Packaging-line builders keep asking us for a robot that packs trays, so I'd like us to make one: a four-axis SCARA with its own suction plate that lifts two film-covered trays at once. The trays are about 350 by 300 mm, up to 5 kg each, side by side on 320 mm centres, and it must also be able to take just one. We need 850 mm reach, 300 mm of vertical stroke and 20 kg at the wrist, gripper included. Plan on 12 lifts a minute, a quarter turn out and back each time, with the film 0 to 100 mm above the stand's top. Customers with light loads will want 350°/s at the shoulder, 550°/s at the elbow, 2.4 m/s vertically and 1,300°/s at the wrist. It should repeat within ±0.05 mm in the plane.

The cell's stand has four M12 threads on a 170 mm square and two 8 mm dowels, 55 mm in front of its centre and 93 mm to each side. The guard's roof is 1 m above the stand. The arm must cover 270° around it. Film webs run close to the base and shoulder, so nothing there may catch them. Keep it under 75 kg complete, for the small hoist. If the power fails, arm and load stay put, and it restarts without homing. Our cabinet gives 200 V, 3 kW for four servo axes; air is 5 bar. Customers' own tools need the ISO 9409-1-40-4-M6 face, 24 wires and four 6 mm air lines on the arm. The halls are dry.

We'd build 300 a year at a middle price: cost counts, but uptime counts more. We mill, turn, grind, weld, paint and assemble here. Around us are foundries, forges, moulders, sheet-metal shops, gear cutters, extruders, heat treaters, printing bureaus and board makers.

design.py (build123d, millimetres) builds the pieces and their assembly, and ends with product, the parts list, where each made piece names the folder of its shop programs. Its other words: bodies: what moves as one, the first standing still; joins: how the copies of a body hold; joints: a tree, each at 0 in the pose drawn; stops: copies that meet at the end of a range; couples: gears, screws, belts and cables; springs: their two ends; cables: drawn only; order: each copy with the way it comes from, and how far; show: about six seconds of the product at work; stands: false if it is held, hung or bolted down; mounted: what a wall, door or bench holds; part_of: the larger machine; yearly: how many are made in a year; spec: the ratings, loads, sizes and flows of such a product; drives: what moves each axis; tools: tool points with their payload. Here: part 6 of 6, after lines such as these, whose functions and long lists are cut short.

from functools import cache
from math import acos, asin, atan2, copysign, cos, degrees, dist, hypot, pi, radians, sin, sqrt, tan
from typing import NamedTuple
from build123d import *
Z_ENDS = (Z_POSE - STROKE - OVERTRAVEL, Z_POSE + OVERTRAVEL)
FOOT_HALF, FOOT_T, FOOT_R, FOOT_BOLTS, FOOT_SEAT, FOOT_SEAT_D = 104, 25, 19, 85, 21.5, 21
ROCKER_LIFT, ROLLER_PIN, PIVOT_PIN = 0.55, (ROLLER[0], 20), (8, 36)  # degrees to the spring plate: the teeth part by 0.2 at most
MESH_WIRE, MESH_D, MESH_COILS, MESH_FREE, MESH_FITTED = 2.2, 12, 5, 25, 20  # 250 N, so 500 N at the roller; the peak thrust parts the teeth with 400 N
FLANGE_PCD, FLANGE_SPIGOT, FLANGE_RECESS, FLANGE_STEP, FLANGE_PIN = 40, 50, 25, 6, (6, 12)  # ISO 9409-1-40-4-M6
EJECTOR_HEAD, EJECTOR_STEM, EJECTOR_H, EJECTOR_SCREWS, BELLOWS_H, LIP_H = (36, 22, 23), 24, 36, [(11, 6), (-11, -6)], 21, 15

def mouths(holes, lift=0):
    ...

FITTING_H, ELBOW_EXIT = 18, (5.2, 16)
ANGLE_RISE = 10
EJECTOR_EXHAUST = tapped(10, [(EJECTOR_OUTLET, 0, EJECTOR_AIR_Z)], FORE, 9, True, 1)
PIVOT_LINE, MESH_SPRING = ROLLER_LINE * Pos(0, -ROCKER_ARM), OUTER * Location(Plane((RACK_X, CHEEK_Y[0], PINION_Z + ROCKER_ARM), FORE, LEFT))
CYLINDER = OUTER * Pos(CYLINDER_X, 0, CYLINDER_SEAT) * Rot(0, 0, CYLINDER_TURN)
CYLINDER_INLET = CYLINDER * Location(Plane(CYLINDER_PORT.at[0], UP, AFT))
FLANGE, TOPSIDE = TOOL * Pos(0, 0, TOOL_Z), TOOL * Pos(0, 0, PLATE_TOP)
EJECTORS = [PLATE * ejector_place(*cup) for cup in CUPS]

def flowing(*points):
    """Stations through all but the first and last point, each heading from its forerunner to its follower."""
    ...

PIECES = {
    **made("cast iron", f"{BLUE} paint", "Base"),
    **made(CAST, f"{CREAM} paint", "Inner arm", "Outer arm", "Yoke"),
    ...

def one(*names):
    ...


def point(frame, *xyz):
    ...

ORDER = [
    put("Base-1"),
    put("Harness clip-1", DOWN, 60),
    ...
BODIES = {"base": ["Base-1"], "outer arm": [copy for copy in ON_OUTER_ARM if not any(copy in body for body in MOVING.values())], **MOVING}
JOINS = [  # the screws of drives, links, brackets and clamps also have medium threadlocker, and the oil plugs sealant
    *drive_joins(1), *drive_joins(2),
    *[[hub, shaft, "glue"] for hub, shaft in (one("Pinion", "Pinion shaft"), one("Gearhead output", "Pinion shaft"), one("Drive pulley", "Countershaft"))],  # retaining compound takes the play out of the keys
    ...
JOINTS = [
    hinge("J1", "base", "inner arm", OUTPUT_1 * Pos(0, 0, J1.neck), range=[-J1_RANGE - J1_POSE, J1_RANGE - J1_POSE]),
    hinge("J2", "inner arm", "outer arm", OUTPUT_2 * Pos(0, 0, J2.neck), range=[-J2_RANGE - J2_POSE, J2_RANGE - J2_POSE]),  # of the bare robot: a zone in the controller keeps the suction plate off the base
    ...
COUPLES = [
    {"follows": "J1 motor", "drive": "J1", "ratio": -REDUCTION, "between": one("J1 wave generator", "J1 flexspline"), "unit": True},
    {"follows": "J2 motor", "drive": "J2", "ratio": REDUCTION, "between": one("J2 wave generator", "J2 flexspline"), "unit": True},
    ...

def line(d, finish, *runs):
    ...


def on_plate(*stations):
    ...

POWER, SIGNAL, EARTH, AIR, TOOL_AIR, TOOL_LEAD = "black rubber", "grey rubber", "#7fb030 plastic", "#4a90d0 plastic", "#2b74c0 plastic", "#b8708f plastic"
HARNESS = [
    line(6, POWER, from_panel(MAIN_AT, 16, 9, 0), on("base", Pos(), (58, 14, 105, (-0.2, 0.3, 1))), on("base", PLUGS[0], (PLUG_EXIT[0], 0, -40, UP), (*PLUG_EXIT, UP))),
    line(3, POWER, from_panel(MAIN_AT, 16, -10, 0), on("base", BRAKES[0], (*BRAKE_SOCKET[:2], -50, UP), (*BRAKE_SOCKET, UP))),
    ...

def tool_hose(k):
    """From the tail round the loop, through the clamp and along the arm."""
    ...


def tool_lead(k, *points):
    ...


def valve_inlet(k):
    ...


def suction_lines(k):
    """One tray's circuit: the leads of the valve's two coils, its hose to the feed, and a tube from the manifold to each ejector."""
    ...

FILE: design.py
TOOL_LINES = [
    line(8, TOOL_AIR, tool_hose(0), on_plate(*flowing((-55, -25, 110), (-12, -52, 42), (25, -42, 22), (56, -56, 62), (64, -108, 108), (60, -165, 85), (46, -192, 36), (20, -194, 5))), valve_inlet(0)),
    line(8, TOOL_AIR, tool_hose(1), on_plate(*flowing((-55, -20, 100), (-10, -42, 36), (46, -24, 8), (122, 44, 6), (132, 134, 6), (74, 188, 10), (0, 196, 12))), valve_inlet(1)),
    line(6, TOOL_LEAD, tool_lead(0, (90, -101, 506), (138, -102, 475), (186, -101, 441), (240, -97, 416), (305, -93, 425), (355, -92, 418))),
    line(6, TOOL_LEAD, tool_lead(1, (96, -104, 487), (138, -102, 446), (168, -100, 420), (210, -100, 409), (262, -102, 417), (315, -100, 429), (360, -99, 421))),
    *suction_lines(0), *suction_lines(1),
]

product = {
    "name": "Four-axis SCARA robot, 850 mm, 20 kg, with a suction plate",
    "yearly": 300,
    "pieces": PIECES,
    "bodies": BODIES,
    "joins": JOINS,
    "joints": JOINTS,
    "couples": COUPLES,
    # J1 and J2 end in the controller; their padded stops lie beyond the range. T has none.
    "stops": [{"joint": "Z", "at": Z_ENDS[1], "between": one("Yoke cap", "Buffer")}, {"joint": "Z", "at": Z_ENDS[0], "between": one("Drop buffer", "Steady cap")},
              {"joint": "rocker", "at": 0, "between": one("Back roller", "Rack")}, {"joint": "rocker", "at": ROCKER_LIFT, "between": one("Rocker", "Spring plate")}],
    "springs": [{"copy": "Mesh spring-1", "from": ["outer arm", point(MESH_SPRING)], "to": ["rocker", point(MESH_SPRING, 0, 0, MESH_FITTED)]}],
    # Motor torque x ratio x efficiency: J1 3.2 x 50 x 0.75, J2 1.9 x 50 x 0.75, Z 1.91 x 5 x 0.9 / 22.5 mm, T 1.27 x 15 x 0.9.
    # The amplifiers limit J2's peak for its reducer, and T's for its belts. The controller scales speeds and accelerations to the payload that is set.
    # The balance cylinder is no drive. It is set to just under the weight on the yoke, 240 N at most
    "drives": [{"joint": "J1", "by": one("J1 stator", "J1 rotor"), "rated": 119, "peak": 358, "speed": 410, "brake": True},
               {"joint": "J2", "by": one("J2 stator", "J2 rotor"), "rated": 71, "peak": 200, "speed": 610, "brake": True},
               {"joint": "Z", "by": one("Lift motor", "Lift motor shaft"), "rated": 380, "peak": 1100, "speed": 2760, "brake": True},
               {"joint": "T", "by": one("Roll motor", "Roll motor shaft"), "rated": 17, "peak": 34, "speed": 1540, "brake": False}],
    "tools": [{"on": "Tool flange-1", "at": point(FLANGE), "payload_kg": 20}],
    # The controller cabinet holds the breaker, a fuse for each rail, the four amplifiers and the two-channel stop circuit, which cuts them, lets the brakes close
    #   and shorts the T motor through its braking resistors.
    # 200 V, from the amplifiers by the main socket, one 6 mm cable each: J1 6 A (18 peak), J2 6 A (18), Z 4 A (12), T 2.6 A (8).
    # Earth, from the main socket to a screw of its own on the panel, on the inner arm and on the outer arm.
    # 24 V 2 A, from the controller's brake and lamp outputs by the main socket: J1 and J2 brakes 0.4 A by a 3 mm lead each,
    #   Z brake 0.3 A in the Z motor's cable, lamp 0.1 A and the release switch's input by one 4 mm cable and the cover's plug.
    # 5 V 0.6 A and the RS-485 bus, from the main socket to the encoder board: one branch to J1, one in a chain to J2, T and Z.
    # 3.6 V 0.4 mA, from each cell through its own resistor and diode on the board, keeps the encoders' turn count; they report a low cell over the bus.
    # 24 V 2 A user supply and 24 wires, from the panel's user socket by the cover's connector to the sockets on the cover and the tail,
    #   on to the distribution box's trunk socket, and from its ports 1 to 4 to the coils of both valves.
    # Air, 0.59 MPa at most: four 6 mm user lines to the tail; one 8 mm line at 0.05 to 0.35 MPa from the cell's relieving regulator to the balance cylinder.
    "cables": HARNESS + TOOL_LINES,
    "order": ORDER,
    "show": [{"move": {"Z": -90}, "seconds": 0.7}, {"move": {"Z": 80}, "seconds": 0.7},
             {"move": {"J1": 70, "J2": 35, "T": -60}, "seconds": 1.2}, {"move": {"Z": -100}, "seconds": 0.7}, {"move": {"Z": 60}, "seconds": 0.6},
             {"move": {"J1": -20, "J2": -90, "T": 45}, "seconds": 1.4}, {"move": {"J1": 0, "J2": 0, "Z": 0, "T": 0}, "seconds": 1}],
    "stands": False,
    "part_of": "packaging cell",
    "mounted": ["Base-1"],  # the stand, with its tapped holes and two dowels, belongs to the cell
    "spec": {"grams": 63000,
             "volts": 200, "watts": 3000, "mates": [["Base-1", f"holes {2 * FOOT_BOLTS}"], ["Tool flange-1", f"PCD {FLANGE_PCD}"]],
             "flows": [{"of": "air", "bar": 3.5, "in": point(CYLINDER_INLET, FITTING_H - 1, 0, ANGLE_RISE), "out": point(CYLINDER, 11, 0, 40), "bore": 2.5},
                       {"of": "air", "bar": 0.6, "in": point(EJECTORS[0], 0, 0, -EJECTOR_H - BELLOWS_H - LIP_H + 2), "out": point(EJECTORS[0] * mouths(EJECTOR_EXHAUST)[0], 0, 0, 42), "bore": 4}]},  # a vacuum of 0.6 bar
}
